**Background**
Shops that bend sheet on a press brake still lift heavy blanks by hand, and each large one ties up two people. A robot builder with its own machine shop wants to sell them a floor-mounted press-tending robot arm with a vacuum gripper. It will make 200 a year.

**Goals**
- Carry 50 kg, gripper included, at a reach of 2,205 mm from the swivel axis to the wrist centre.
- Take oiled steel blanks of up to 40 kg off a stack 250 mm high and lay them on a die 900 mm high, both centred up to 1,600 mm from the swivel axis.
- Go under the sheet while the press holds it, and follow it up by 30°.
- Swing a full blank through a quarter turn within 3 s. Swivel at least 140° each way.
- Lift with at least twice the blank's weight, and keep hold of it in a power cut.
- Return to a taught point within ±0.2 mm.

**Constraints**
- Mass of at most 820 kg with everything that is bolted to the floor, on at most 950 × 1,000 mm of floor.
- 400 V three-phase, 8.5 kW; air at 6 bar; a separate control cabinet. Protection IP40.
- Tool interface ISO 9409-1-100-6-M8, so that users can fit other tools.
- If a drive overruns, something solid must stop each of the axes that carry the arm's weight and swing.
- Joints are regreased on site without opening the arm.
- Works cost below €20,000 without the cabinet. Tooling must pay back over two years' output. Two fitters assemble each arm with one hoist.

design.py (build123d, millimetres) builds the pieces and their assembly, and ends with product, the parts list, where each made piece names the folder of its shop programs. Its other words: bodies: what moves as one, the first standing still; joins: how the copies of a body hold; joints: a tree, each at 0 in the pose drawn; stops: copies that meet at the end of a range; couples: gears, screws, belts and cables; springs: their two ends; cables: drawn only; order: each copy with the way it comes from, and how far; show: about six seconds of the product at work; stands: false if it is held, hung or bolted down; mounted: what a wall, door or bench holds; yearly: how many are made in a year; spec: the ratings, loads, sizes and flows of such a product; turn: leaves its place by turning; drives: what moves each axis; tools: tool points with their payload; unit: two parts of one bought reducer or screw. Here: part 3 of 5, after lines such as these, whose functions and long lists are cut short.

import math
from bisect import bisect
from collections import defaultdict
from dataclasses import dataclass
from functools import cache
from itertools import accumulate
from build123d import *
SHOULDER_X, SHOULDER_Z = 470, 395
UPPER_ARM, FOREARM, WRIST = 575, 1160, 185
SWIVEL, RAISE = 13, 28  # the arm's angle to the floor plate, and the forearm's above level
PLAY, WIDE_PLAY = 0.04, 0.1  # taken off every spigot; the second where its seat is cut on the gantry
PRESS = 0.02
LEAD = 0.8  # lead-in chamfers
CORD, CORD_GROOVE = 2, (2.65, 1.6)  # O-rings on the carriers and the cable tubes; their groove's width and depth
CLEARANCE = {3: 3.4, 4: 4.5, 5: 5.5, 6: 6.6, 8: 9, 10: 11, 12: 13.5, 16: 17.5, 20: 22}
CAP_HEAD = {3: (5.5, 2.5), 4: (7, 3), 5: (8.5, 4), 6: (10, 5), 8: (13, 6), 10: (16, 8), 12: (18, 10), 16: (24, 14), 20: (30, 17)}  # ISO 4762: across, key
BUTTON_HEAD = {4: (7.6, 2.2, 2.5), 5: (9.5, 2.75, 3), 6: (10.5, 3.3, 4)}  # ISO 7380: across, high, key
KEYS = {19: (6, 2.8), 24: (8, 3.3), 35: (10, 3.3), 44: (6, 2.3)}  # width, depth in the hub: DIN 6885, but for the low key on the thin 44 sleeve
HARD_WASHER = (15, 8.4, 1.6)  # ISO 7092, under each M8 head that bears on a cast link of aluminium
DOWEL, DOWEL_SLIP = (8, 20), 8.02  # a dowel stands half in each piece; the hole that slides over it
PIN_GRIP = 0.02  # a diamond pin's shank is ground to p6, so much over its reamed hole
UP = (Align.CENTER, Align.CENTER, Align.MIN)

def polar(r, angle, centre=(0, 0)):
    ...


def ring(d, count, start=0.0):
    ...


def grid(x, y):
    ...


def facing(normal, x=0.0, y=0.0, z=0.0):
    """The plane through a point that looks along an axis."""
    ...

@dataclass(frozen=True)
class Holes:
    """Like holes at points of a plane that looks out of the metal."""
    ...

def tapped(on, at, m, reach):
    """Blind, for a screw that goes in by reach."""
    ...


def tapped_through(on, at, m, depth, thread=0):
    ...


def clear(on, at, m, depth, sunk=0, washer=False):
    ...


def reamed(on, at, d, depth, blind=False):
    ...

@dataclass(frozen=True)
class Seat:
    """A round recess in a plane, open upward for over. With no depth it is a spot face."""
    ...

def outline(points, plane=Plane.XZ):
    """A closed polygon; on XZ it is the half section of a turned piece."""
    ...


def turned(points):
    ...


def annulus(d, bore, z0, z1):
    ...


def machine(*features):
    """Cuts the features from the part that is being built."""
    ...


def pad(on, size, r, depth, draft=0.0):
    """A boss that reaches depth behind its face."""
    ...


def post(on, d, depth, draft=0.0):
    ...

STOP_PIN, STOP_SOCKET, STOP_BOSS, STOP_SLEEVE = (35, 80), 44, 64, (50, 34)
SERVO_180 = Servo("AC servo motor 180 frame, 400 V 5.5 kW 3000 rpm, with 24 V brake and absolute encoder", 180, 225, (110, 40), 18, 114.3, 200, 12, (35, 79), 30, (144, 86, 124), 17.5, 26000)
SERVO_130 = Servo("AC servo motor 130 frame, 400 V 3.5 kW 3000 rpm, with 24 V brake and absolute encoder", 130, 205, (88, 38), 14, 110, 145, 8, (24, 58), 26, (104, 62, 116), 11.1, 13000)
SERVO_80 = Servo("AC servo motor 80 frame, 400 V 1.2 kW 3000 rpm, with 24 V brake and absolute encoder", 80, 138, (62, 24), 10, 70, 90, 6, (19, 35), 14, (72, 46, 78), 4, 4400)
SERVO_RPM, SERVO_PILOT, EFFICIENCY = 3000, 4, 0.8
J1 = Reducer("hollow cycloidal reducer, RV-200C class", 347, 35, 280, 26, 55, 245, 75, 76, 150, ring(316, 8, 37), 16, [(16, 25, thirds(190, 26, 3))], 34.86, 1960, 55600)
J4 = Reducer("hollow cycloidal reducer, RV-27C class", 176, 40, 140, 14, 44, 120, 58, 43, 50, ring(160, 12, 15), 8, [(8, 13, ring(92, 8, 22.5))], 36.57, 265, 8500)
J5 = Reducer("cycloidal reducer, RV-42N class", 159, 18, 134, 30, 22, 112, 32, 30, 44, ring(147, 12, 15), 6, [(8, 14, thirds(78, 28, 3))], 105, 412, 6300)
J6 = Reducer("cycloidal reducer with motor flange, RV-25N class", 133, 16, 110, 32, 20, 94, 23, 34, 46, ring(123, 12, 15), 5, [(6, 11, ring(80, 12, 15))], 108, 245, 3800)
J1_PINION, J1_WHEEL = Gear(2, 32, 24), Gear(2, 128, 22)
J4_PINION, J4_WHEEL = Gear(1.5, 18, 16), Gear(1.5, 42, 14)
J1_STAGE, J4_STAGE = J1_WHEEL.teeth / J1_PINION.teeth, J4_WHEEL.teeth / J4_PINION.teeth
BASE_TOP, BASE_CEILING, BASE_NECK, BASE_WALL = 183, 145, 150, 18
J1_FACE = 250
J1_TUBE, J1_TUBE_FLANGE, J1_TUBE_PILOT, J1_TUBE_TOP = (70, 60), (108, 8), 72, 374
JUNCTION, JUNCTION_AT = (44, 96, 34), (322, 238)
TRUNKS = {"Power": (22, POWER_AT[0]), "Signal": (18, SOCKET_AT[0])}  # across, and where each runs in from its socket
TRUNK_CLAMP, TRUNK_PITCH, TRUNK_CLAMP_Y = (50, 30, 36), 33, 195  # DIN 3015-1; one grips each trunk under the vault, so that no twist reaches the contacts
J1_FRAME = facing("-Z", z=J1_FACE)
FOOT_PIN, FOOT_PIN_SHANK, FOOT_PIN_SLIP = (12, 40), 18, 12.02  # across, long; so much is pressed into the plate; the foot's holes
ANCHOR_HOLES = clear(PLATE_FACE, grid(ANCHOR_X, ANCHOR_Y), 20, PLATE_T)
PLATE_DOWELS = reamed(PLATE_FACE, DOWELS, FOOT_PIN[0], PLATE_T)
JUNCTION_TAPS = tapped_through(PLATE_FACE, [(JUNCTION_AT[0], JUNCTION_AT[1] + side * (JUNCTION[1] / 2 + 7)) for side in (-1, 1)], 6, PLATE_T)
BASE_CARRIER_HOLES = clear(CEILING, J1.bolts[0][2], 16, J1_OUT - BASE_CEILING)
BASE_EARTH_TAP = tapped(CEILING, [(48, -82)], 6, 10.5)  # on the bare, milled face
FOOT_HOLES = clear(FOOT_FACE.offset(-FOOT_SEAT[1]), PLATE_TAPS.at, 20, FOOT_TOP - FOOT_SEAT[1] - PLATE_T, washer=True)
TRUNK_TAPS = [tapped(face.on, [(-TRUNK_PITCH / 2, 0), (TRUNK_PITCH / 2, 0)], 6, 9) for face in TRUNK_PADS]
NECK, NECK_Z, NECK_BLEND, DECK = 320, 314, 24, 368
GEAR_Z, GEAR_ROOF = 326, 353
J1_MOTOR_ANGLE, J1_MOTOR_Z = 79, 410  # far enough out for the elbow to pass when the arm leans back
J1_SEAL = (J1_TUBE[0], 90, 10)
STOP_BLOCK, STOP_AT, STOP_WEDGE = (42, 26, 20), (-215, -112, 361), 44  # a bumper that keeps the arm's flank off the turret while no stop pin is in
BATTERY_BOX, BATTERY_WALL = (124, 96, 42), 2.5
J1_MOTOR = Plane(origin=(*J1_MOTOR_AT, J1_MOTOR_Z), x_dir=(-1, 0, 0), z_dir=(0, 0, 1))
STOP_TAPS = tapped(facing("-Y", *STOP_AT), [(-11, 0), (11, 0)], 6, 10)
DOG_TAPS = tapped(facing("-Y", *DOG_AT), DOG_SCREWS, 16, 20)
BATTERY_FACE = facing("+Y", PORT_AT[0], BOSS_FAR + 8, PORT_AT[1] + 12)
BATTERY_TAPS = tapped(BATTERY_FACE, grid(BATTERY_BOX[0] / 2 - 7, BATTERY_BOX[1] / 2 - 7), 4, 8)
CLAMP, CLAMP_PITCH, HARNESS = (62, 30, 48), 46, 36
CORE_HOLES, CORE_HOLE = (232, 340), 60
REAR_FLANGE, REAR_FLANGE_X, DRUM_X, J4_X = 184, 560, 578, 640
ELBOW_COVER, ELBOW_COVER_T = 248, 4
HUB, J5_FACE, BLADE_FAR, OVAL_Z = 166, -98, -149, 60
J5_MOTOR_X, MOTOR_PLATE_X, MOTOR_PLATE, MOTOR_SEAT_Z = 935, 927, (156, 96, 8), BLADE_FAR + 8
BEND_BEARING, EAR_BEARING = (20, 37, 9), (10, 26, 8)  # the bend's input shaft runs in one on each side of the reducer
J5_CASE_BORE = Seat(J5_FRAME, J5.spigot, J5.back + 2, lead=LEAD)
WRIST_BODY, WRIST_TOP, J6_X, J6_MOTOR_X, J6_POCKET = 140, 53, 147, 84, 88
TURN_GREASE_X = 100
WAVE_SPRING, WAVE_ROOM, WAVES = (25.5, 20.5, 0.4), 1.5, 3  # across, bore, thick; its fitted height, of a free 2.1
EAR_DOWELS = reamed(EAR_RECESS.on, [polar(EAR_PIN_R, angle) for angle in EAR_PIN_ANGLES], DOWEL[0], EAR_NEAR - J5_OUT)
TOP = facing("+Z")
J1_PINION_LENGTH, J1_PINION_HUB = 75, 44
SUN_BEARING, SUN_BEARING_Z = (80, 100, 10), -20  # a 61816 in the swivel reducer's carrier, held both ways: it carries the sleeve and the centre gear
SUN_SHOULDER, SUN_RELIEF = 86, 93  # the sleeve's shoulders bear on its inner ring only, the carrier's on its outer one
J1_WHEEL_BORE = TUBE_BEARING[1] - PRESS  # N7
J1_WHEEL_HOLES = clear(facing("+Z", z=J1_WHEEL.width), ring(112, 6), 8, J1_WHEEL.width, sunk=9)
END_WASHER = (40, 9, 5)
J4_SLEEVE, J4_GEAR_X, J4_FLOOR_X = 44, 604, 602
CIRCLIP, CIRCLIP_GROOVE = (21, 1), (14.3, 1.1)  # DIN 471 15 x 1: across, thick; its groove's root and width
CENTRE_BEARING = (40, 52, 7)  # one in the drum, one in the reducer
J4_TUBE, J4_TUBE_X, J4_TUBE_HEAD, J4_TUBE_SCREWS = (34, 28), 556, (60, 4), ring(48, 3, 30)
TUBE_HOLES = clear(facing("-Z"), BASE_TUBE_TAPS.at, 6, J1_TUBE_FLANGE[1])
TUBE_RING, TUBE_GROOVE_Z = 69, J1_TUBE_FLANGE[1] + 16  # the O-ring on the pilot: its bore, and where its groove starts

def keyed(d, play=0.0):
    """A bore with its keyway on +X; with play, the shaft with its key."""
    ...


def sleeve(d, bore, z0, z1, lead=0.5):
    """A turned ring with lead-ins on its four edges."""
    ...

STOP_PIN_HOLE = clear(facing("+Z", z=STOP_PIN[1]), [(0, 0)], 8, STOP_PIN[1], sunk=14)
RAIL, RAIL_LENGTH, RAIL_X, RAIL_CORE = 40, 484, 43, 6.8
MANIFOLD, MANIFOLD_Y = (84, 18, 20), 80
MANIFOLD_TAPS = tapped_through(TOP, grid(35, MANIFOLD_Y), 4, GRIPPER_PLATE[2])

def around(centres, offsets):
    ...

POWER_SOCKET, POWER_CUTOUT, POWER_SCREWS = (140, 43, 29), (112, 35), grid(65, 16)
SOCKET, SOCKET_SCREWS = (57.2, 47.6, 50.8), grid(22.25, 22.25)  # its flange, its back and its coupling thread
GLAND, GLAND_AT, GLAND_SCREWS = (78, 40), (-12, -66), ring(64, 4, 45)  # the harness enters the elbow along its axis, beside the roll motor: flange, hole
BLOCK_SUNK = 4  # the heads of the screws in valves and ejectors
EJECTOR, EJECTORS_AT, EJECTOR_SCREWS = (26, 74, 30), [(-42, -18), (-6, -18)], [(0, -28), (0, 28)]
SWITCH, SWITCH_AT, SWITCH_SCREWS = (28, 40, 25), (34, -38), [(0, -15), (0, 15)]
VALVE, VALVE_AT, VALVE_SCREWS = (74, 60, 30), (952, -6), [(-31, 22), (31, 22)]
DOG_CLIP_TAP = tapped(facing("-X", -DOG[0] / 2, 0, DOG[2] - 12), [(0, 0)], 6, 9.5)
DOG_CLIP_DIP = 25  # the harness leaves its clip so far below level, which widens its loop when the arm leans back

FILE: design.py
# ---------------------------------------------------------------- encoder battery
BOARD, BOARD_T, BOARD_AT, BOARD_POST = (92, 42), 1.6, (0, -17), 9
BOARD_HOLES, CELL_PLUG = grid(41, 16), (-26, 13)
CELL, CELL_HOLDER, CELL_AT, CELL_SCREWS = (14.5, 50.5), (58, 18, 12), (0, 26), [(-35, 0), (35, 0)]  # an AA cell, and its holder
BOX_HOLES = clear(facing("-Z"), BATTERY_TAPS.at, 4, BATTERY_BOX[2])
BOX_DRAFT, BOX_BOSS = 1, 11
BOX_ROUND, BOX_FILLET, POST_FILLET = 3, 1.5, 0.8  # round the floor outside and inside, and at the roots of the posts


def make_battery_box():
    """Its floor lies on z = 0 and it is open toward the turret."""
    length, width, depth = BATTERY_BOX
    posts = around([BOARD_AT], BOARD_HOLES) + around([CELL_AT], CELL_SCREWS)
    high = depth - BATTERY_WALL
    less = 2 * (BATTERY_WALL - high * math.tan(math.radians(BOX_DRAFT)))
    with BuildPart() as room:
        with BuildSketch(Plane.XY.offset(depth)) as mouth:
            RectangleRounded(length - less, width - less, 6)
            with Locations(*BOX_HOLES.at):
                Circle(BOX_BOSS / 2, mode=Mode.SUBTRACT)
            fillet(mouth.vertices(), BATTERY_WALL)
        extrude(amount=-high, taper=BOX_DRAFT)
        fillet(room.edges().group_by(Axis.Z)[0], BOX_FILLET)
    with BuildPart() as box:
        add(pad(facing("-Z"), (length, width), 7, depth, BOX_DRAFT))
        fillet(box.edges().group_by(Axis.Z)[0], BOX_ROUND)
        add(room.part, mode=Mode.SUBTRACT)
        add([post(facing("+Z", x, y, BATTERY_WALL + BOARD_POST), 6, BOARD_POST + 1, 2) for x, y in posts])
        floor = box.faces().filter_by(Plane.XY).sort_by(Axis.Z)[1]
        fillet([edge for wire in floor.inner_wires() for edge in wire.edges()], POST_FILLET)
        add([post(facing("+Z", x, y, depth), CLEARANCE[4], depth, 0.6) for x, y in BOX_HOLES.at], mode=Mode.SUBTRACT)
        machine(Holes(facing("+Z", z=BATTERY_WALL + BOARD_POST), posts, 2.3, BOARD_POST))
    return box.part


def make_battery_board():
    with BuildPart() as board:
        Box(*BOARD, BOARD_T, align=UP)
        with Locations(*BOARD_HOLES):
            Hole(1.6)
    return board.part


# ---------------------------------------------------------------- bought: servos
@dataclass(frozen=True)
class ServoInside:
    # where the parts lie in a servo's housing
    journal: float
    race: float
    width: float
    rotor: float
    stator: float
    pack: tuple
    bearings: tuple
    brake: tuple


def inside(servo):
    journal, width = servo.shaft[0] + 6, servo.frame // 9
    (stator, rotor, length), front = servo.pack, width + 8
    rear = front + length + 6
    return ServoInside(journal, journal + 2 * width, width, rotor, stator, (front, front + length), (2, rear), (rear + width + 2, servo.length - 5))

def servo_housing(servo):
    part, (cap, cap_length) = inside(servo), servo.cap
    notch = CAP_HEAD[servo.m][0] + 3
    with BuildPart() as housing:
        with BuildSketch() as face:
            Rectangle(servo.frame, servo.frame)
            chamfer(face.vertices(), servo.frame / 14)
        extrude(amount=servo.flange)
        with BuildSketch(Plane.XY.offset(servo.flange)):
            Rectangle(servo.frame, servo.frame)
            with PolarLocations((servo.circle / 2 + (servo.frame - notch) / math.sqrt(2)), 4, 45, rotate=False):
                RectangleRounded(servo.frame, servo.frame, notch / 2, mode=Mode.SUBTRACT)
        extrude(amount=servo.length - servo.flange)
        with BuildSketch(Plane.XY.offset(servo.length)) as lid:
            Rectangle(cap, cap)
            chamfer(lid.vertices(), cap / 5)
        extrude(amount=cap_length)
        fillet(housing.edges().group_by(Axis.Z)[-1], cap / 16)
        for x, y in ring(1.04 * cap, 4, 45):  # the cap's screws, each in a scallop
            seat = facing("+Z", x, y, servo.length + cap_length / 2)
            add(post(seat.offset(cap_length), 0.15 * cap, cap_length), mode=Mode.SUBTRACT)
            add(seat.location * (post(TOP.offset(4), 0.08 * cap, 4) - hexagon(0.035 * cap, 1.5, 4)))
        add(sleeve(servo.pilot - PLAY, part.journal + 0.1, -SERVO_PILOT, 1))
        machine(clear(facing("+Z", z=servo.flange), servo.holes, servo.m, servo.flange))
        add(annulus(servo.pilot + 7.4, servo.pilot + 2.6, 0, 1.2), mode=Mode.SUBTRACT)
        rooms = [(part.journal + 0.1, 0, servo.length + 2), (part.stator, part.pack[0] - 4, part.pack[1] + 4), (part.stator - 6, part.brake[0], part.brake[1]), (cap - 14, servo.length, servo.length + cap_length - 4)]
        for d, z0, z1 in rooms + [(part.race, z, z + part.width) for z in part.bearings]:
            add(post(facing("+Z", z=z1), d, z1 - z0), mode=Mode.SUBTRACT)
    return housing.part


def servo_stator(servo):
    part = inside(servo)
    return annulus(part.stator, part.rotor + 1.5, *part.pack)


def servo_bearing(servo):
    part = inside(servo)
    return sleeve(part.race, part.journal + PLAY, 0, part.width)


def servo_brake(servo):
    part = inside(servo)
    return annulus(part.stator - 6, part.journal + 0.5, *part.brake)


def servo_encoder(servo):
    return annulus(servo.cap[0] - 14, 10.5, servo.length + 3, servo.length + servo.cap[1] - 8)


def end_tap(shaft_end, m, reach):
    return tapped(facing("-Z", z=shaft_end), [(0, 0)], m, reach)


END_SCREW = {SERVO_180: 10, SERVO_130: 8, SERVO_80: 6}
SHAFT_SHOULDER = -SERVO_PILOT - 6


def servo_rotor(servo):
    part, (d, length) = inside(servo), servo.shaft
    with BuildPart() as rotor:
        extrude(Pos(0, 0, -length) * keyed(d, PLAY / 2), length + SHAFT_SHOULDER)
        revolve(outline([(0, SHAFT_SHOULDER), (part.journal / 2, SHAFT_SHOULDER), (part.journal / 2, part.pack[0]), (part.rotor / 2, part.pack[0]), (part.rotor / 2, part.pack[1] + 3.8),
                         (part.journal / 2, part.pack[1] + 3.8), (part.journal / 2, servo.length), (5, servo.length), (5, servo.length + 14), (0, servo.length + 14)]), Axis.Z)
        machine(end_tap(-length, END_SCREW[servo], 2.5 * END_SCREW[servo]))
    return rotor.part


def plug_spots(servo):
    """The angled power and encoder plugs: across, where the foot stands, and where the cable leaves."""
    power, signal, half = servo.plug, round(0.78 * servo.plug), servo.frame / 2
    reach = 2.9 * servo.plug if servo.plug > 20 else 22
    return [(power, (-0.6 * power, -half, servo.length - 1.4 * power), (reach - 0.6 * power, -half - 0.75 * power, servo.length - 1.4 * power)),
            (signal, (0.3 * signal, -servo.cap[0] / 2, servo.length + servo.cap[1] / 2), (reach + 0.6 * signal, -half - 0.2 * signal, servo.length + servo.cap[1] / 2))]


def servo_plug(servo, which):
    """The socket on the motor with its keyed, angled plug."""
    d, (x, y, z), (end, y_end, _) = plug_spots(servo)[which]
    with BuildPart() as plug:
        add(pad(facing("-Y", x, y - 2.5, z), (d, d), 2, 2.5))
        add(post(facing("-Y", x, y_end - d / 2, z), 0.84 * d, y - y_end + d / 2 - 1))
        run = end - x
        add(facing("+X", x, y_end, z).location * turned([(0, 0), (0.38 * d, 0), (0.38 * d, 0.3 * run), (d / 2, 0.3 * run), (d / 2, 0.55 * run), (0.42 * d, 0.55 * run), (0.42 * d, 0.8 * run),
                                                          (0.47 * d, 0.8 * run), (0.47 * d, run - 1), (0.3 * d, run), (0, run)]))
    return plug.part


# ---------------------------------------------------------------- bought: reducers
def carrier_taps(reducer):
    return [tapped(facing("+Z", z=reducer.out), at, m, reach) for m, reach, at in reducer.bolts]


def races(reducer):
    # the two main bearings: their bore and width, and where each starts
    front = reducer.out - max(taps.depth for taps in carrier_taps(reducer)) - 4
    width = round((front + reducer.back) / 5)
    return round(0.82 * reducer.carrier), width, (front - width, 4 + width // 2 - reducer.back)


def groove(reducer):
    """The O-ring on the spigot: its bore, and its place."""
    return reducer.spigot - 2 * reducer.cord + 1, -8


J6_MOTOR_TAPS = tapped(facing("-Z", z=J6_MOTOR_X - J6_X), SERVO_80.holes, SERVO_80.m, 10)
J6_GREASE = tapped_through(facing("-X", 1 - J6.spigot / 2, 0, TURN_GREASE_X - J6_X), [(0, 0)], 8, (J6.spigot - SERVO_80.pilot) / 2)


def reducer_case(reducer):
    core, width, (front, rear) = races(reducer)
    spigot, room, (root, z) = (reducer.spigot - PLAY) / 2, reducer.carrier / 2 + 0.05, groove(reducer)
    with BuildPart() as case:
        revolve(outline([(reducer.bore / 2, -reducer.back), (spigot - 1, -reducer.back), (spigot, 1 - reducer.back), (spigot, 0), (reducer.d / 2, 0), (reducer.d / 2, reducer.flange - 1),
                         (reducer.d / 2 - 1, reducer.flange), (spigot, reducer.flange), (spigot, reducer.nose), (room, reducer.nose), (room, front), (core / 2 + 0.5, front),
                         (core / 2 + 0.5, rear + width), (room, rear + width), (room, 2 - reducer.back), (reducer.bore / 2, 2 - reducer.back)]), Axis.Z)
        add(annulus(reducer.spigot + 2, root, z - 0.7 * reducer.cord, z + 0.7 * reducer.cord), mode=Mode.SUBTRACT)
        machine(clear(facing("+Z", z=reducer.flange), reducer.case_holes, reducer.m, reducer.flange))
        if reducer is J1:  # the input sleeve's neck passes the back wall
            machine(Seat(facing("-Z", z=-reducer.back), SUN_SHOULDER + 2, 2))
        if reducer is J6:  # sold with the motor's flange
            add(annulus(reducer.spigot - 2, SERVO_80.pilot, J6_MOTOR_X - J6_X, -reducer.back))
            machine(J6_MOTOR_TAPS, J6_GREASE)
    return case.part


def reducer_carrier(reducer):
    core, width, (front, rear) = races(reducer)
    r, bore = (reducer.carrier - PLAY) / 2, reducer.bore / 2
    with BuildPart() as carrier:
        revolve(outline([(bore, 2.5 - reducer.back), (r, 2.5 - reducer.back), (r, rear - 0.05), (core / 2, rear - 0.05), (core / 2, front + width + 0.05), (r, front + width + 0.05),
                         (r, reducer.out - 0.8), (r - 0.8, reducer.out), (bore, reducer.out)]), Axis.Z)
        add(annulus(reducer.face_ring + CORD + CORD_GROOVE[0], reducer.face_ring + CORD - CORD_GROOVE[0], reducer.out - CORD_GROOVE[1], reducer.out + 1), mode=Mode.SUBTRACT)
        machine(*carrier_taps(reducer))
        if reducer is J1:  # the input sleeve's bearing lies between a shoulder and a retaining ring, which is drawn as one with the carrier
            add(annulus(SUN_RELIEF, reducer.bore - 2, -reducer.back, SUN_BEARING_Z + 2 * SUN_BEARING[2]), mode=Mode.SUBTRACT)
            add(annulus(SUN_BEARING[1], reducer.bore, SUN_BEARING_Z, SUN_BEARING_Z + SUN_BEARING[2]), mode=Mode.SUBTRACT)
        if reducer is J4:  # the seat of the input sleeve's front bearing
            machine(Seat(facing("-Z", z=2.5 - reducer.back), *CENTRE_BEARING[1:]))
        if reducer is J5:
            machine(reamed(facing("+Z", z=reducer.out), EAR_DOWELS.at, DOWEL[0], DOWEL[1] / 2))
    return carrier.part


def reducer_bearing(reducer):
    core, width, _ = races(reducer)
    return sleeve(reducer.carrier + 0.1, core + PLAY, 0, width, 1)


def input_gear(reducer, servo, stem):
    """The sun gear that comes with a reducer, drawn on its motor's shaft; an end screw draws it to the shoulder."""
    d, length = servo.shaft
    with BuildPart() as gear:
        add(sleeve(reducer.bore - 2, CLEARANCE[END_SCREW[servo]], -length - stem, SHAFT_SHOULDER))
        extrude(Pos(0, 0, -length - 1) * keyed(d), length, mode=Mode.SUBTRACT)
        machine(clear(facing("-Z", z=-length - stem), [(0, 0)], END_SCREW[servo], stem, sunk=stem - 10))
    return gear.part


J2_STEM, J3_STEM, J6_STEM = 70, 81, 40
J1_SLEEVE_TAPS = tapped(facing("-Z", z=J1_FACE - GEAR_Z), J1_WHEEL_HOLES.at, 8, 12)
J1_SLEEVE_SPIGOT = 10


def make_swivel_input():
    """The sleeve of the hollow reducer's sun gear, with a flange for the centre gear. The ring that locks its bearing is drawn as a collar."""
    top, bore, spigot = J1_FACE - GEAR_Z, J1_TUBE[0] / 2 + 0.5, (J1_WHEEL_BORE - PLAY) / 2
    seat, collar = SUN_BEARING_Z, SUN_BEARING_Z + SUN_BEARING[2]
    steps = [(J1.bore - 1, 20, collar + 4), (SUN_SHOULDER, collar + 4, collar), (SUN_BEARING[0], collar, seat), (SUN_SHOULDER, seat, top + 24)]
    with BuildPart() as hub:
        revolve(outline([(bore, steps[0][1]), *[(d / 2, z) for d, *ends in steps for z in ends], (65, top + 22), (65, top), (spigot, top),
                         (spigot, top - J1_SLEEVE_SPIGOT), (bore + 6, top - J1_SLEEVE_SPIGOT), (bore, top)]), Axis.Z)
        machine(J1_SLEEVE_TAPS)
    return hub.part


def make_roll_input():
    """The sleeve of the roll reducer's sun gear, with a journal at each end and the centre gear's seat between them."""
    floor, seat, front, (journal, _, width) = J4_FLOOR_X - J4_X, J4_GEAR_X + 1 - J4_X, 2.5 - J4.back, CENTRE_BEARING
    steps = [(journal + PRESS / 2, floor - width, floor), (J4_SLEEVE - WIDE_PLAY, floor, seat), (J4_SLEEVE + 2 * PRESS, seat, seat + J4_WHEEL.width),
             (J4_SLEEVE + 8, seat + J4_WHEEL.width, -J4.back - 0.2), (J4.bore - 0.1, -J4.back - 0.2, front - 0.1), (journal, front - 0.1, front + width + 2)]
    with BuildPart() as hub:
        revolve(outline([(0, floor - width), *[(d / 2, z) for d, *ends in steps for z in ends], (0, steps[-1][2])]), Axis.Z)
        extrude(Pos(0, 0, seat) * keyed(J4_SLEEVE, PLAY / 2), J4_WHEEL.width)
        Hole(J4_TUBE[0] / 2 + 0.5)
    return hub.part


BEND_KEY = (18, 6, 3.5)  # DIN 6885 A: long, square, and so deep in the shaft
BEND_KEY_AT = facing("+X", SERVO_80.shaft[0] / 2 - BEND_KEY[2], 0, MOTOR_SEAT_Z - J5_FACE - SERVO_80.shaft[1] + BEND_KEY[0] / 2 + 1).location


def make_bend_key():
    with BuildPart() as key:
        with BuildSketch():
            SlotOverall(*BEND_KEY[:2], rotation=90)
        extrude(amount=BEND_KEY[1])
    return key.part


def make_bend_input():
    """The sun gear between two journals. Its collar and its front shoulder bear on the two bearings' inner rings."""
    end, floor = MOTOR_SEAT_Z - J5_FACE - SERVO_80.shaft[1], -J5_CASE_BORE.depth
    steps = [(SERVO_80.shaft[0] - PLAY / 2, floor - BEND_BEARING[2] - 0.5), (BEND_BEARING[0] + PRESS / 2, floor), (BEND_BEARING[0] + 4, 0.5 - J5.back), (J5.bore - 0.1, 20),
             (EAR_BEARING[0] + 4, J5.out), (EAR_BEARING[0] + PRESS / 2, J5.out + EAR_BEARING[2])]
    starts = [end, *[z for _, z in steps]]
    with BuildPart() as shaft:
        revolve(outline([(0, end), *[(d / 2, z) for (d, stop), start in zip(steps, starts) for z in (start, stop)], (0, starts[-1])]), Axis.Z)
        for ends in (0, -1):
            chamfer(shaft.edges().group_by(Axis.Z)[ends], 0.5)
        add(BEND_KEY_AT * make_bend_key(), mode=Mode.SUBTRACT)
        machine(end_tap(end, 6, 15))
    return shaft.part


# ---------------------------------------------------------------- bought: belt, bearings and seals
PULLEY_TEETH, BELT_PITCH, BELT_W, PULLEY_W = 32, 5, 15, 23  # HTD 5M
PULLEY_R = PULLEY_TEETH * BELT_PITCH / (2 * math.pi) - 0.57


def pulley(flanges):
    """z = 0 is the floor of its bore, which the shaft's end bears on."""
    with BuildPart() as wheel:
        with BuildSketch(Plane.XY.offset(-3)):
            Circle(PULLEY_R)
            with PolarLocations(PULLEY_R - 0.6, PULLEY_TEETH):
                Circle(1.55, mode=Mode.SUBTRACT)
        extrude(amount=PULLEY_W)
        for z in flanges:
            add(annulus(2 * PULLEY_R + 6, 30, z, z + 1))
        extrude(keyed(SERVO_80.shaft[0]), PULLEY_W, mode=Mode.SUBTRACT)
        machine(clear(TOP, [(0, 0)], 6, 3))
    return wheel.part


def make_pulley():
    return pulley((-3, PULLEY_W - 4))


def make_plain_pulley():
    return pulley(())


def make_belt():
    span = FOREARM - J5_MOTOR_X
    with BuildPart() as belt:
        with BuildSketch():
            SlotCenterToCenter(span, 2 * PULLEY_R + 3.4)
            SlotCenterToCenter(span, 2 * PULLEY_R + 0.04, mode=Mode.SUBTRACT)
            with GridLocations(BELT_PITCH, 2 * PULLEY_R - 1, 37, 2):
                Circle(1.5)
        extrude(amount=BELT_W)
    return belt.part


def bearing_ring(size, outer):
    """The row of balls is drawn as one with the inner ring."""
    bore, d, width = size
    split, ball = (bore + d) / 2, 0.13 * (d - bore)
    with BuildPart() as race:
        add(sleeve(d, split + 0.5, 0, width, 0.3) if outer else sleeve(split, bore, 0, width, 0.3))
        with Locations((0, 0, width / 2)):
            Torus(split / 2, ball + 0.03 * outer, mode=Mode.SUBTRACT if outer else Mode.ADD)
    return race.part


def shaft_seal(size):
    """DIN 3760 A: a rubber-clad case, larger than its seat, with a lip that lies on the shaft. Its open side, at z = 0, faces the grease."""
    bore, d, width = size[0], size[1] + 0.25, size[2]
    return turned([(d / 2, 0), (d / 2, width), (bore / 2 + 1, width), (bore / 2 - 0.15, 2.5), (bore / 2 + 1, 1), (bore / 2 + 2.2, 1), (bore / 2 + 2.2, width - 1.5), (d / 2 - 1.5, width - 1.5), (d / 2 - 1.5, 0)])


def o_ring(bore, cord):
    return Torus((bore + cord) / 2, cord / 2)


def make_wave_spring():
    """Its crests press into the bearing's ring at z = 0 and into the seat's floor."""
    (d, bore, t), bite = WAVE_SPRING, 0.1
    rise = (WAVE_ROOM + 2 * bite - t) / 2
    rims = [Edge.make_spline([(*polar(size / 2, angle), rise * (1 + math.cos(math.radians(WAVES * angle))) - bite) for angle in range(0, 360, 15)], periodic=True) for size in (bore, d)]
    with BuildPart() as spring:
        add(Solid.extrude(Face.make_surface_from_curves(*rims), (0, 0, t)))
    return spring.part


def make_circlip():
    with BuildPart() as clip:
        add(annulus(CIRCLIP[0], CIRCLIP_GROOVE[0], 0, CIRCLIP[1]))
        with Locations((CIRCLIP[0] / 2, 0)):
            Box(CIRCLIP[0], 2, 2 * CIRCLIP[1], mode=Mode.SUBTRACT)
    return clip.part


COUPLING, COUPLING_HUB, COUPLING_GAP, SPIDER_T = 35, 18, 14, 12  # a jaw coupling at each end of the drive shaft takes up its offset and its growth


def jaws(count, angle):
    with BuildSketch() as sketch:
        with PolarLocations(0, count, 90):
            Polygon((0, 0), polar(COUPLING, -angle / 2), polar(COUPLING, angle / 2), align=None)
        Circle(COUPLING / 2, mode=Mode.INTERSECT)
        Circle(10, mode=Mode.SUBTRACT)
    return sketch.sketch


def coupling_hub(bore):
    """A slit clamp hub with two jaws; it is keyed if it takes a motor's shaft."""
    with BuildPart() as hub:
        add(annulus(COUPLING, bore, 0, COUPLING_HUB))
        extrude(Pos(0, 0, COUPLING_HUB) * jaws(2, 45), COUPLING_GAP - 1.5, dir=(0, 0, 1))
        chamfer(hub.edges().group_by(Axis.Z)[-1], LEAD)
        if bore in KEYS:
            extrude(keyed(bore), COUPLING_HUB, mode=Mode.SUBTRACT)
        with Locations((-COUPLING / 2, 0)):
            Box(COUPLING, 1.5, COUPLING_HUB, align=UP, mode=Mode.SUBTRACT)
        add(post(facing("+Y", -0.39 * COUPLING, 5, COUPLING_HUB / 2), 4, 10))
    return hub.part


def make_spider():
    """Its four legs are a little wider than the gaps between the jaws."""
    with BuildPart() as spider:
        add(annulus(COUPLING - 1, 10, 0, SPIDER_T))
        extrude(jaws(4, 44.4), SPIDER_T, dir=(0, 0, 1), mode=Mode.SUBTRACT)
    return spider.part


# ---------------------------------------------------------------- bought: fasteners
def cap_screw(m, length):
    d, key = CAP_HEAD[m]
    tip = min(0.12 * m, 0.6)
    with BuildPart() as screw:
        revolve(outline([(0, -length), (m / 2 - tip, -length), (m / 2, tip - length), (m / 2, 0), (d / 2, 0), (d / 2, 0.9 * m), (d / 2 - 0.1 * m, m), (0, m)]), Axis.Z)
        with BuildSketch(Plane.XY.offset(m)):
            RegularPolygon(key / 2, 6, major_radius=False)
        extrude(amount=-0.55 * m, mode=Mode.SUBTRACT)
    return screw.part


def button_screw(m, length):
    d, high, key = BUTTON_HEAD[m]
    with BuildPart() as screw:
        with BuildSketch(Plane.XZ):
            with BuildLine():
                dome = ThreePointArc((d / 2, 0.15 * high), (0.37 * d, 0.66 * high), (0.62 * key, high))
                Polyline(dome @ 1, (0, high), (0, -length), (m / 2 - 0.5, -length), (m / 2, 0.5 - length), (m / 2, 0), (d / 2, 0), dome @ 0)
            make_face()
        revolve(axis=Axis.Z)
        with BuildSketch(Plane.XY.offset(high)):
            RegularPolygon(key / 2, 6, major_radius=False)
        extrude(amount=-0.6 * high, mode=Mode.SUBTRACT)
    return screw.part


def make_tapping_screw():
    return turned([(0, -9.5), (0.3, -9.5), (1.45, -7.2), (1.45, 0), (2.75, 0), (2.75, 1.4), (1.8, 2.4), (0, 2.4)])


def dowel(d, length):
    return turned([(0, 0), (0.4 * d, 0), (d / 2, d / 10), (d / 2, length - d / 10), (0.4 * d, length), (0, length)])


def diamond_pin(size, shank, diamond, collar=None):
    """Its round shank stands on z = 0. The head bears on two lands along Y, and is relieved along X."""
    (d, length), (head, land, ridges) = size, diamond
    with BuildPart() as pin:
        Cylinder((d + PIN_GRIP) / 2, shank, align=UP)
        with BuildSketch(Plane.XY.offset(shank)):
            Circle(head / 2)
            Polygon(*[(side * x, side * y) for side in (1, -1) for x, y in ((land / 2, -d / 2), (ridges / 2, 0), (land / 2, d / 2))], align=None, mode=Mode.INTERSECT)
        extrude(amount=length - shank)
        add(dowel(d + PIN_GRIP, length), mode=Mode.INTERSECT)
        if collar:
            with Locations((0, 0, shank)):
                Cylinder(collar[0] / 2, collar[1], align=UP)
    return pin.part


def hexagon(across, z0, z1):
    with BuildPart() as nut:
        with BuildSketch(Plane.XY.offset(z0)):
            RegularPolygon(across / 2, 6, major_radius=False)
        extrude(amount=z1 - z0)
    return nut.part


def hex_nut(m, across, high):
    return hexagon(across, 0, high) - post(facing("+Z", z=high), m, high)


# A welded stud earths the panel. The socket's conductor lies under a nut of its own, the base's and the trunk's under a second
EARTH_STUD, NUT_M6, LOCK_WASHER, WASHER_M6 = (14, 1.5, 20), (6, 10, 5.2), (11, 6.4, 0.7), (12, 6.4, 1.6)  # the stud: its bare contact flange (across, thick) and its thread's length
LUG_T, LUG_REACH, LUG_BARREL = 1, 13, (6, 12)


def make_earth_stud():
    d, t, length = EARTH_STUD
    return turned([(0, 0), (d / 2, 0), (d / 2, t), (3, t), (3, t + length - 0.5), (2.5, t + length), (0, t + length)])


def make_earth_lug():
    """A ring terminal whose crimp barrel stands up beside the ring, on +X."""
    with BuildPart() as lug:
        with BuildSketch():
            Circle(LOCK_WASHER[0] / 2)
            Rectangle(LUG_REACH, LUG_BARREL[0] - 1, align=(Align.MIN, Align.CENTER))
            Circle(LOCK_WASHER[1] / 2, mode=Mode.SUBTRACT)
        extrude(amount=LUG_T)
        with Locations((LUG_REACH, 0)):
            Cylinder(LUG_BARREL[0] / 2, LUG_BARREL[1], align=UP)
        machine(Seat(facing("+Z", LUG_REACH, 0, LUG_BARREL[1]), 4, LUG_BARREL[1] - 3))
    return lug.part


def hex_bolt(m, across, high, length):
    return hexagon(across, 0, high) + post(TOP, m, length)


def screw_plug(m):
    return post(TOP, m, m) - hexagon(m / 2, -m / 2, 0)


def make_grease_nipple():
    with BuildPart() as nipple:
        revolve(outline([(0, -6), (4, -6), (4, 3), (2.4, 3), (2.4, 6), (3.25, 7.5), (2.2, 10), (0, 10)]), Axis.Z)
        add(hexagon(10, 0, 3))
        Cylinder(0.8, 24, mode=Mode.SUBTRACT)
    return nipple.part


SLOT_NUT = (13.5, 22, 6.5)


def make_slot_nut():
    """It bears on z = 0 under the rail's lips, and its neck stands up into the slot."""
    with BuildPart() as nut:
        extrude(outline([(-3.9, 1.5), (-3.9, 0), (-SLOT_NUT[0] / 2, 0), (-SLOT_NUT[0] / 2, -3), (-4.2, -SLOT_NUT[2]), (4.2, -SLOT_NUT[2]), (SLOT_NUT[0] / 2, -3), (SLOT_NUT[0] / 2, 0), (3.9, 0), (3.9, 1.5)]),
                SLOT_NUT[1] / 2, both=True)
        Hole(3)
    return nut.part


# ---------------------------------------------------------------- bought: fittings
def block(size, screws, m, r=3, sunk=0):
    """A housing that stands on z = 0 and is screwed down through its body."""
    with BuildPart() as housing:
        add(pad(facing("+Z", z=size[2]), size[:2], r, size[2]))
        chamfer(housing.edges().group_by(Axis.Z)[-1], 1)
        machine(clear(facing("+Z", z=size[2]), screws, m, size[2], sunk))
    return housing.part


def make_stop_sleeve():
    """It is stretched over its pin."""
    return sleeve(STOP_SLEEVE[0], STOP_PIN[0] - 1, 0, STOP_SLEEVE[1], 1)


def make_shoulder_buffer():
    return block(STOP_BLOCK, STOP_TAPS.at, 6, sunk=STOP_BLOCK[2] - 10)


def clamp_half(size, pitch, d):
    """One shell of a clamp that squeezes a cable; its split face is z = 0 and the cable runs along X."""
    with BuildPart() as shell:
        add(block((size[1], size[0], size[2] / 2), [(0, -pitch / 2), (0, pitch / 2)], 6))
        Cylinder(d / 2 - 0.5, size[1], rotation=(0, 90, 0), mode=Mode.SUBTRACT)
    return shell.part


def make_tube_bush():
    """It lines a mouth of the swivel's cable tube, and keeps the trunks off the steel."""
    r, wall, depth = J1_TUBE[1] / 2, 3, 12
    with BuildPart() as bush:
        with BuildSketch(Plane.XZ) as side:
            Polygon((r - wall, -depth), (r + 0.3, -depth), (r + 0.3, 0), (r + 4, 0), (r + 4, wall), (r - wall, wall), align=None)
            fillet(side.vertices().group_by(Axis.X)[0], 2.5)
        revolve(axis=Axis.Z)
    return bush.part


def make_core_plug():
    r, squeeze = CORE_HOLE / 2, 0.3
    return turned([(0, 2), (r + 3, 2), (r + 3, 0), (r + squeeze, 0), (r + squeeze, -8), (r - 1, -10), (r - 4, -10), (r - 4, -1), (0, -1)])


BUSH_BORES, TUBE_BORES = [(8, -3.5), (5, 5)], [(16, -4.5), (8, 8.5)]  # each cable's size, and its place along X
HARNESS_CLIP, CABLE_CLIP, CLIP_T = (HARNESS - 1, 18, 31, 6), (24, 12, 22, 5), 2.5  # bore, width, from screw to loop, screw


def cable_grip(d, depth, bores):
    """A slit rubber plug that squeezes each cable in a bore of its own."""
    r = d / 2
    with BuildPart() as grip:
        revolve(outline([(0, -depth), (r + 0.3, -depth), (r + 0.3, 0), (r + 2, 0), (r + 2, 1), (r, 2), (0, 2)]), Axis.Z)
        for size, x in bores:
            with Locations((x, 0)):
                Hole(size / 2)
    return grip.part


def loop_clip(bore, width, reach, m):
    """A cushioned clip: its foot lies on z = 0 round the screw, and the cable runs along Y."""
    r = bore / 2 + CLIP_T
    with BuildPart() as clip:
        with BuildSketch(Plane.XZ):
            with Locations((-width / 2, 0)):
                Rectangle(reach + width / 2, CLIP_T, align=Align.MIN)
            with Locations((reach, r)):
                Circle(r)
                Circle(bore / 2, mode=Mode.SUBTRACT)
        extrude(amount=width / 2, both=True)
        machine(clear(facing("+Z", z=CLIP_T), [(0, 0)], m, CLIP_T))
    return clip.part


JUNCTION_GLANDS = [(side * 12, JUNCTION[1] / 2 + 12, 16) for side in (-1, 1)]  # for the lead to the panel, and for the press's cable


def make_junction_box():
    with BuildPart() as box:
        add(pad(facing("+Z", z=JUNCTION[2] - 8), (JUNCTION[0] - 4, JUNCTION[1] - 4), 4, JUNCTION[2] - 8))
        add(pad(facing("+Z", z=JUNCTION[2]), JUNCTION[:2], 5, 8))
        chamfer(box.edges().group_by(Axis.Z)[-1], 2)
        add(pad(facing("+Z", z=4), (24, JUNCTION[1] + 28), 5, 4))
        add([post(facing("+Y", *at), 13, 15) for at in JUNCTION_GLANDS])
        machine(clear(facing("+Z", z=4), [(x - JUNCTION_AT[0], y - JUNCTION_AT[1]) for x, y in JUNCTION_TAPS.at], 6, 4))
    return box.part


def make_power_socket():
    """A bulkhead housing with a locking lever at each end, and its frame of six contact modules."""
    length, width, high = POWER_SOCKET
    with BuildPart() as socket:
        add(block((length, width, 4), POWER_SCREWS, 4))
        add(pad(facing("+Z", z=high), (POWER_CUTOUT[0] + 8, width), 5, high - 4))
        add(pad(facing("+Z", z=high), POWER_CUTOUT, 2, 12), mode=Mode.SUBTRACT)
        add(pad(TOP, (POWER_CUTOUT[0] - 4, POWER_CUTOUT[1] - 2), 2, 22))
        for side in (-1, 1):
            add(pad(facing("+Z", side * (POWER_CUTOUT[0] / 2 + 7), 0, high + 8), (8, 20), 2, 20))
    return socket.part


def make_signal_socket():
    flange, r, front = SOCKET[0], SOCKET[1] / 2, SOCKET[2] / 2
    with BuildPart() as socket:
        add(block((flange, flange, 3), SOCKET_SCREWS, 4))
        revolve(outline([(0, -24), (r - 3, -24), (r - 3, -14), (r, -14), (r, 3), (front, 3), (front, 22), (front - 2.7, 22), (front - 2.7, 10), (0, 10)]), Axis.Z)
        with Locations((front - 3.2, 0, 16)):
            Box(3, 3, 12)  # the key
    return socket.part


def make_air_inlet():
    with BuildPart() as union:
        add(hexagon(22, 0, 6))
        revolve(outline([(0, -18), (7, -18), (8, -15), (8, 6), (7, 6), (7, 22), (0, 22)]), Axis.Z)
        revolve(outline([(0, -18), (4, -18), (4, -4), (2.5, -4), (2.5, 8), (4, 8), (4, 22), (0, 22)]), Axis.Z, mode=Mode.SUBTRACT)
    return union.part


GLAND_T, GLAND_H = 6, 40


def make_harness_gland():
    """Its cap squeezes the harness behind a flared mouth, and its spigot lines the cover's hole."""
    grip, lining, body, cap = HARNESS / 2 - 0.5, GLAND[1] / 2 - 0.3, GLAND[1] / 2 + 3, GLAND[1] / 2 + 6
    with BuildPart() as gland:
        with BuildSketch(Plane.XZ) as side:
            Polygon((grip, -ELBOW_COVER_T - 1), (lining, -ELBOW_COVER_T - 1), (lining, 0), (GLAND[0] / 2, 0), (GLAND[0] / 2, GLAND_T), (body, GLAND_T),
                    (body, GLAND_H / 2), (cap, GLAND_H / 2), (cap, GLAND_H), (grip, GLAND_H), align=None)
            fillet(side.vertices().group_by(Axis.Y)[-1].sort_by(Axis.X)[0], 7)
        revolve(axis=Axis.Z)
        machine(clear(facing("+Z", z=GLAND_T), GLAND_SCREWS, 5, GLAND_T))
    return gland.part


def push_in(at, way):
    """A push-in port."""
    return Plane(origin=at, z_dir=way).location * turned([(0, -1), (6, -1), (6, 9), (4.5, 9), (4.5, 11), (6.5, 11), (6.5, 13), (0, 13)])


TEE = (0, EJECTOR[1] / 2 + 6, EJECTOR[2] / 2)


def make_ejector():
    """The supply comes by a tee, whose ports look up and along +Y."""
    x, y, z = TEE
    with BuildPart() as ejector:
        add(block(EJECTOR, EJECTOR_SCREWS, 4, sunk=BLOCK_SUNK))
        add(pad(facing("+Z", z=EJECTOR[2] + 4), (20, 34), 2, 5))  # the vacuum switch
        with Locations(TEE):
            Box(13, 13, 13)
        add([push_in((x, y + 6, z), (0, 1, 0)), push_in((x, y, z + 6), (0, 0, 1))])
    return ejector.part


def make_ejector_port():
    return turned([(0, 0), (7.5, 0), (7.5, 8), (6, 8), (6, 10), (8, 10), (8, 13), (0, 13)])


def make_pressure_switch():
    with BuildPart() as switch:
        add(block(SWITCH, SWITCH_SCREWS, 4, sunk=BLOCK_SUNK))
        add(push_in((0, 0, SWITCH[2]), (0, 0, 1)))
    return switch.part


VALVE_PORTS = [(x, -VALVE[1] / 2, VALVE[2] / 2) for x in (-22, 8, 26)]


def make_valve_block():
    """One valve shuts off the gripper's air; the other two are spares for other tools, and their ports are plugged."""
    with BuildPart() as valves:
        add(block(VALVE, VALVE_SCREWS, 4, sunk=BLOCK_SUNK))
        for x in (-16, 0, 16):
            add(pad(facing("+Z", x, -4, VALVE[2] + 9), (14, 44), 2, 10))  # a solenoid valve
        for at in VALVE_PORTS:
            add(push_in(at, (0, -1, 0)))
        add(push_in((VALVE[0] / 2, -8, VALVE[2] / 2), (1, 0, 0)))
        add(push_in((-VALVE[0] / 2, 4, VALVE[2] / 2), (-1, 0, 0)))
    return valves.part


CELL_Z = CELL_HOLDER[2] - 2


def make_cell():
    with BuildPart() as cell:
        Cylinder(CELL[0] / 2, CELL[1], rotation=(0, 90, 0))
        chamfer(cell.edges().filter_by(GeomType.CIRCLE), 0.5)
    return cell.part


def make_battery_holder():
    with BuildPart() as holder:
        add(pad(facing("+Z", z=CELL_HOLDER[2]), CELL_HOLDER[:2], 2, CELL_HOLDER[2]))
        add(pad(facing("+Z", z=BOARD_T), (CELL_HOLDER[0] + 20, 9), 3, BOARD_T))
        with Locations((0, 0, CELL_Z)):
            Cylinder(CELL[0] / 2, CELL[1], rotation=(0, 90, 0), mode=Mode.SUBTRACT)
            Box(CELL[1], CELL[0], CELL[0], align=UP, mode=Mode.SUBTRACT)
        machine(clear(facing("+Z", z=BOARD_T), CELL_SCREWS, 3, BOARD_T))
    return holder.part


# ---------------------------------------------------------------- bought: gripper, with z = 0 under a cross bar
GUIDE_TOP, GUIDE_END, STEM, STEM_TOP, STEM_FOOT, STROKE = 24, -40, 10, 42, -86, 15
SPRING, SPRING_SEAT = (19, 1.2), STEM_FOOT + 8
SENSOR_STROKE = 25  # with the 4 that it stands back, more than the cups' stroke and bellows together: the sheet never rests on the sensor
CUP, CUP_H, NIPPLE = 60, 26, (36, 6)
CUP_SEAL, CUP_WAIST, CUP_FOLD, CUP_TREADS = 55, 36, 48, 12  # its bores at the lip and in the bellows, and the blocks of its tread
CUP_LIP = STEM_FOOT - NIPPLE[1] - CUP_H
FITTING_H, FITTING_REACH = 14, 18
MANIFOLD_PORTS = [-24, -8, 8, 24]


def guide_end(stroke):
    return GUIDE_END - STROKE + stroke


def plunger_guide(stroke):
    with BuildPart() as guide:
        revolve(outline([(0, GUIDE_TOP), (7.4, GUIDE_TOP), (8, GUIDE_TOP - 1), (8, 0), (11, 0), (11, guide_end(stroke)), (0, guide_end(stroke))]), Axis.Z)
        add(hexagon(24, -7, 0))
        Hole(STEM / 2 + 0.03)
    return guide.part


def make_plunger():
    stop = GUIDE_END - STROKE
    return turned([(3, STEM_TOP), (6.5, STEM_TOP), (6.5, GUIDE_TOP), (STEM / 2, GUIDE_TOP), (STEM / 2, stop), (7.5, stop), (7.5, SPRING_SEAT), (12, SPRING_SEAT), (14, SPRING_SEAT - 3), (14, STEM_FOOT),
                   (5, STEM_FOOT), (5, STEM_FOOT + 12), (2, STEM_FOOT + 14), (2, STEM_TOP - 9), (3, STEM_TOP - 8)])


def plunger_spring(stroke):
    return annulus(SPRING[0], SPRING[0] - 2 * SPRING[1], 0, guide_end(stroke) - SPRING_SEAT)


def make_cup_nipple():
    with BuildPart() as nipple:
        revolve(outline([(2, 9), (5, 9), (5, 0), (NIPPLE[0] / 2 - 3, 0), (NIPPLE[0] / 2, -2), (NIPPLE[0] / 2, -NIPPLE[1]), (6, -NIPPLE[1]), (6, -NIPPLE[1] - 4), (9, -NIPPLE[1] - 4),
                         (9, -NIPPLE[1] - 6), (2, -NIPPLE[1] - 6)]), Axis.Z)
    return nipple.part


def make_cup():
    """A bellows cup of one and a half folds, with its lip on z = 0. The tread inside the lip bites through the oil, which leaves by its grooves."""
    r, seal, waist, fold = CUP / 2, CUP_SEAL / 2, CUP_WAIST / 2, CUP_FOLD / 2
    with BuildPart() as cup:
        with BuildSketch(Plane.XZ) as wall:
            Polygon((6, CUP_H), (6, CUP_H - 4), (fold - 5, CUP_H - 4), (fold, 17.5), (waist, 10), (seal, 0), (r, 0), (r, 1), (waist + 4, 10), (fold + 3.5, 17.5), (fold - 2, CUP_H), align=None)
            fillet(wall.vertices().filter_by(lambda v: 5 < v.Y < 20), 2)
        revolve(axis=Axis.Z)
        tread = revolve(outline([(waist + 1, 3), (seal - 2, 3), (waist + 2, 9), (waist + 1, 9)]), Axis.Z, 0.8 * 360 / CUP_TREADS, mode=Mode.PRIVATE)
        with PolarLocations(0, CUP_TREADS):
            add(tread)
    return cup.part


def make_sheet_sensor():
    return turned([(0, 9), (5, 9), (5, 0), (13, 0), (15, -2), (15, CUP_LIP - STEM_FOOT + 5), (14, CUP_LIP - STEM_FOOT + 4), (0, CUP_LIP - STEM_FOOT + 4)])


def make_elbow_fitting():
    with BuildPart() as fitting:
        revolve(outline([(0, -6), (3, -6), (3, 4), (5, 4), (5, FITTING_H + 4), (4, FITTING_H + 5), (0, FITTING_H + 5)]), Axis.Z)
        add(hexagon(12, 0, 5))
        add(post(facing("+X", FITTING_REACH, 0, FITTING_H), 9.6, FITTING_REACH))
        add(post(facing("+X", FITTING_REACH, 0, FITTING_H), 6, 10), mode=Mode.SUBTRACT)
        add(post(facing("+X", FITTING_REACH, 0, FITTING_H), 3.6, FITTING_REACH + 2), mode=Mode.SUBTRACT)
        add(post(facing("+Z", z=FITTING_H), 3, FITTING_H + 6), mode=Mode.SUBTRACT)
    return fitting.part

def make_manifold():
    """Four ports for the cups look along +Y; of the inlets at its ends, one stays plugged."""
    with BuildPart() as manifold:
        add(block(MANIFOLD, [(x, 0) for x, _ in MANIFOLD_TAPS.at[:2]], 4, sunk=5))
        for x in MANIFOLD_PORTS:
            add(push_in((x, MANIFOLD[1] / 2, MANIFOLD[2] / 2), (0, 1, 0)))
        for side in (-1, 1):
            add(push_in((side * MANIFOLD[0] / 2, 0, MANIFOLD[2] / 2), (side, 0, 0)))
    return manifold.part


def make_rail_cap():
    with BuildPart() as cap:
        add(pad(facing("+Z", z=4), (RAIL, RAIL), 3, 4))
        core, barb = RAIL_CORE / 2 - 0.2, RAIL_CORE / 2 + 0.3
        revolve(outline([(0, 0), (core, 0), (core, -4), (barb, -4), (core, -7), (barb, -7), (core, -10), (0, -10)]), Axis.Z)
    return cap.part


BASE = Rot(0, 0, -SWIVEL)
TURRET = Location()
ARM = Plane(origin=(-SHOULDER_X, 0, SHOULDER_Z), x_dir=(0, 0, 1), z_dir=(0, -1, 0)).location
FORE = ARM * Pos(UPPER_ARM) * Rot(0, 0, 90 - RAISE)
HAND = FORE * Pos(FOREARM) * Rot(0, 0, 90 + RAISE)
TOOL = Pos((HAND * Pos(WRIST)).position) * BASE
FLIP = Rot(180, 0, 0)
PAINTED = "Painted screw"  # its head is sprayed with the arm; the cap screws that carry load are of class 12.9, and are set with threadlocker
GREASE_PORTS = ("Grease nipple", "Sealing plug")  # each reducer has its inlet on one side of the gears and its outlet on the other, both reached from outside

PLACES, BODIES, JOINS = defaultdict(list), defaultdict(list), []


def point(frame, *at):
    return list((frame * Pos(*at)).position)


def way(frame, *along):
    return list((frame * Pos(*along)).position - frame.position)


def copies(piece, link, *places):
    """Places copies of a piece on a link, and gives their names."""
    first = len(PLACES[piece]) + 1
    PLACES[piece] += places
    names = [f"{piece}-{first + k}" for k in range(len(places))]
    BODIES[link] += names
    return names


def put(names, frame=None, travel=60, side=1):
    """One step of the order: the copies come in against the frame's z."""
    return {"put": names} if frame is None else {"put": names, "from": way(frame, 0, 0, side), "travel": travel}


def fit(piece, link, place, travel=60, side=1):
    return put(copies(piece, link, place), place, travel, side)


def group(name, steps, frame, travel, side=1):
    """What is built on the bench, and then put in as one."""
    return [{"group": name, "steps": steps}, put([f"@{name}"], frame, travel, side)]


def screws(link, frame, holes, length, lift=0.0, kind="Screw"):
    places = [frame * place for place in holes.places(lift)]
    return put(copies(f"{kind} M{holes.m}x{length}", link, *places), places[0], length + 2)


def flange_screws(link, holes, length):
    """Behind a flange of the forearm, each washer and screw is brought in from the side."""
    back = Plane(origin=holes.on.offset(-holes.depth).origin, x_dir=holes.on.x_dir, z_dir=-holes.on.z_dir)
    frame, steps = FORE * back.location, []
    for x, y in holes.seen_from(back):
        for piece, lift, out in (("Hard washer M8", 0, 1), (f"{PAINTED} M{holes.m}x{length}", HARD_WASHER[2], length + 1)):
            steps += [{"put": copies(piece, link, frame * Pos(x, y, lift)), "path": [way(frame, 0, 0, out), way(frame, 2 * x, 2 * y, 0)]}]
    return steps


def washers(link, frame, holes, lift=0.0):
    places = [frame * place for place in holes.places(lift)]
    return put(copies(f"{'Hard washer' if holes.washer else 'Washer'} M{holes.m}", link, *places), places[0], 20 if holes.sunk else 10)


def pressed(step, onto, how="press"):
    JOINS.extend([name, onto, how] for name in step["put"])
    return step


def dowel_step(link, into, *places, side=1):
    """Each place is the middle of a dowel. It is pressed in on the bench, while the piece's back is still free for the anvil."""
    return pressed(put(copies("Dowel {}x{}".format(*DOWEL), link, *[place * Pos(0, 0, -DOWEL[1] / 2) for place in places]), places[0], 30, side), into)


def bearing_step(name, at, outer, inner, shaft, side):
    """The inner ring is pressed on its shaft up to a shoulder; the outer one later slides into its seat."""
    rings = copies(f"{name} outer ring", outer, at) + copies(f"{name} inner ring", inner, at)
    JOINS.append([rings[1], shaft, "press"])
    return put(rings, at, 80, side)


def stop_steps(link, frame, socket):
    floor = frame * socket.on.location * Pos(0, 0, -socket.depth)
    pin = fit("Stop pin", link, floor, STOP_PIN[1])
    return [pin, screws(link, floor, STOP_PIN_HOLE, 80), pressed(fit("Stop sleeve", link, floor * Pos(0, 0, socket.depth + 1), 40), pin["put"][0])]


def servo_steps(servo, at, link, rotor, sealed=True):
    size = f"Servo {servo.frame}"
    names = [name for part in ("housing", "stator", "brake", "encoder", "power plug", "encoder plug") for name in copies(f"{size} {part}", link, at)]
    names += copies(f"{size} bearing", link, *[at * Pos(0, 0, z) for z in inside(servo).bearings]) + copies(f"{size} rotor", rotor, at)
    return [put(names)] + ([fit(f"{size} O-ring", link, at * Pos(0, 0, 0.45), 100, -1)] if sealed else [])


def servo_screws(servo, at, link, length):
    return screws(link, at, clear(facing("+Z", z=servo.flange), servo.holes, servo.m, servo.flange), length)


def reducer_steps(name, reducer, at, case, carrier_at, carrier, *more):
    names = copies(f"{name} case", case, at) + copies(f"{name} carrier", carrier, carrier_at)
    names += copies(f"{name} main bearing", case, *[at * Pos(0, 0, z) for z in races(reducer)[2]])
    return [put(names + list(more)), fit(f"{name} O-ring", case, at * Pos(0, 0, groove(reducer)[1]), 120, -1),
            fit(f"{name} face ring", carrier, carrier_at * Pos(0, 0, reducer.out - CORD_GROOVE[1] + CORD / 2), 20)]


def case_screws(reducer, at, link, length, kind="Screw"):
    return screws(link, at, clear(facing("+Z", z=reducer.flange), reducer.case_holes, reducer.m, reducer.flange), length, kind=kind)


def end_screw(servo, at, link, beyond, length, kind="Screw"):
    """The screw in the end of a motor's shaft; its head bears so far beyond that end."""
    return screws(link, at, clear(facing("-Z", z=-servo.shaft[1] - beyond), [(0, 0)], END_SCREW[servo], 0), length, kind=kind)


def geared_servo(name, servo, at, link, length):
    """A servo with its reducer's input gear."""
    rotor = f"{name.lower()} rotor"
    return [*servo_steps(servo, at, link, rotor), fit(f"{name} input gear", rotor, at, 90, -1), end_screw(servo, at, rotor, 10, length)]


def stacked(place, *layers):
    """Each layer (piece, thickness, turn) comes over a stud or a screw's place of the base, onto the one before."""
    heights = accumulate((thick for _, thick, _ in layers), initial=0)
    return [fit(piece, "base", place * Pos(0, 0, z) * Rot(0, 0, turn), 25) for (piece, _, turn), z in zip(layers, heights)]


def trunk_clamp_steps():
    steps = []
    for name, taps in zip(TRUNKS, TRUNK_TAPS):
        split = BASE * taps.on.location * Pos(0, 0, TRUNK_CLAMP[2] / 2) * Rot(0, 0, 90)
        steps += [put(copies(f"{name} clamp shell", "base", split * FLIP), split, 100), fit(f"{name} clamp shell", "base", split, 100), screws("base", BASE, taps, 45, TRUNK_CLAMP[2])]
    return steps


def swivel_steps():
    at, motor = J1_FRAME.location, J1_MOTOR.location
    mesh = Rot(0, 0, J1_MOTOR_ANGLE * (1 + 1 / J1_STAGE) + 180 / J1_WHEEL.teeth)  # a gap meets the pinion's tooth
    wheel = Pos(0, 0, GEAR_Z) * mesh
    bearing = wheel * Pos(0, 0, J1_SLEEVE_SPIGOT)
    sun = copies("Swivel input sleeve", "swivel input", mesh * at)
    sun += copies("Sun bearing outer ring", "base", at * Pos(0, 0, SUN_BEARING_Z)) + copies("Sun bearing inner ring", "swivel input", at * Pos(0, 0, SUN_BEARING_Z))
    reducer = reducer_steps("Swivel", J1, at, "turret", BASE * at, "base", *sun)
    reducer += [fit("Swivel centre gear", "swivel input", wheel), screws("swivel input", wheel, J1_WHEEL_HOLES, 25)]
    reducer += [put(copies("Tube bearing outer ring", "swivel input", bearing) + copies("Tube bearing inner ring", "base", bearing), bearing, 30)]
    JOINS.append(["Tube bearing outer ring-1", "Swivel centre gear-1", "press"])
    tube = BASE * Pos(0, 0, BASE_CEILING - J1_TUBE_FLANGE[1])
    sealed = [put(copies("Swivel cable tube", "base", tube)), fit("Tube O-ring", "base", tube * Pos(0, 0, TUBE_GROOVE_Z + CORD_GROOVE[0] / 2), 240)]
    stand = [put(copies("Turret", "turret", TURRET)), *group("swivel reducer", reducer, at, 200), case_screws(J1, at, "turret", 60),
             fit("Base", "base", BASE, 60, -1), screws("base", BASE, BASE_CARRIER_HOLES, 55),
             *group("swivel tube", sealed, tube, 360, -1), screws("base", tube, TUBE_HOLES, 20), pressed(fit("Tube bush", "base", tube * FLIP, 20), "Swivel cable tube-1"),
             *stacked(BASE * BASE_EARTH_TAP.places()[0], ("Earth lug", LUG_T, -45), ("Lock washer M6", LOCK_WASHER[2], 0)),
             screws("base", BASE, BASE_EARTH_TAP, 12, LUG_T + LOCK_WASHER[2]), *trunk_clamp_steps()]
    pinion_z = SHAFT_SHOULDER - J1_PINION_LENGTH
    drive = [*servo_steps(SERVO_130, motor, "turret", "swivel rotor"), fit("Swivel pinion", "swivel rotor", motor * Pos(0, 0, pinion_z), 60, -1),
             fit("End washer", "swivel rotor", motor * Pos(0, 0, pinion_z - END_WASHER[2]), 10, -1),
             end_screw(SERVO_130, motor, "swivel rotor", END_WASHER[2] - pinion_z - SERVO_130.shaft[1], 50)]
    return [put(copies("Floor plate", "base", BASE)),
            *[pressed(fit(pin, "base", BASE * place, 30), "Floor plate-1") for pin, place in zip(("Dowel 12x40", "Diamond pin 12x40"), PLATE_DOWELS.places(-FOOT_PIN_SHANK))],
            washers("base", BASE, ANCHOR_HOLES), put(copies("Floor anchor", "base", *[BASE * place for place in ANCHOR_HOLES.places(3)]), BASE, 30),
            *group("turret on its base", stand, BASE, 60), washers("base", BASE, FOOT_HOLES), screws("base", BASE, FOOT_HOLES, 50, 3),
            pressed(fit("Swivel shaft seal", "turret", Pos(0, 0, DECK - J1_SEAL[2]), 40), "Turret-1"),
            pressed(fit("Tube bush", "base", BASE * Pos(0, 0, J1_TUBE_TOP), 20), "Swivel cable tube-1"),
            *group("swivel motor", drive, motor, 120), servo_screws(SERVO_130, motor, "turret", 30)]


BATTERY_PLACE = BATTERY_FACE.offset(BATTERY_BOX[2]).location * FLIP
BATTERY_POSTS = BATTERY_PLACE * Pos(0, 0, BATTERY_WALL + BOARD_POST)
DOG_PLACE = DOG_TAPS.on.location
DOG_CLIP_PLACE = DOG_PLACE * DOG_CLIP_TAP.places()[0] * Rot(0, 0, -DOG_CLIP_DIP)
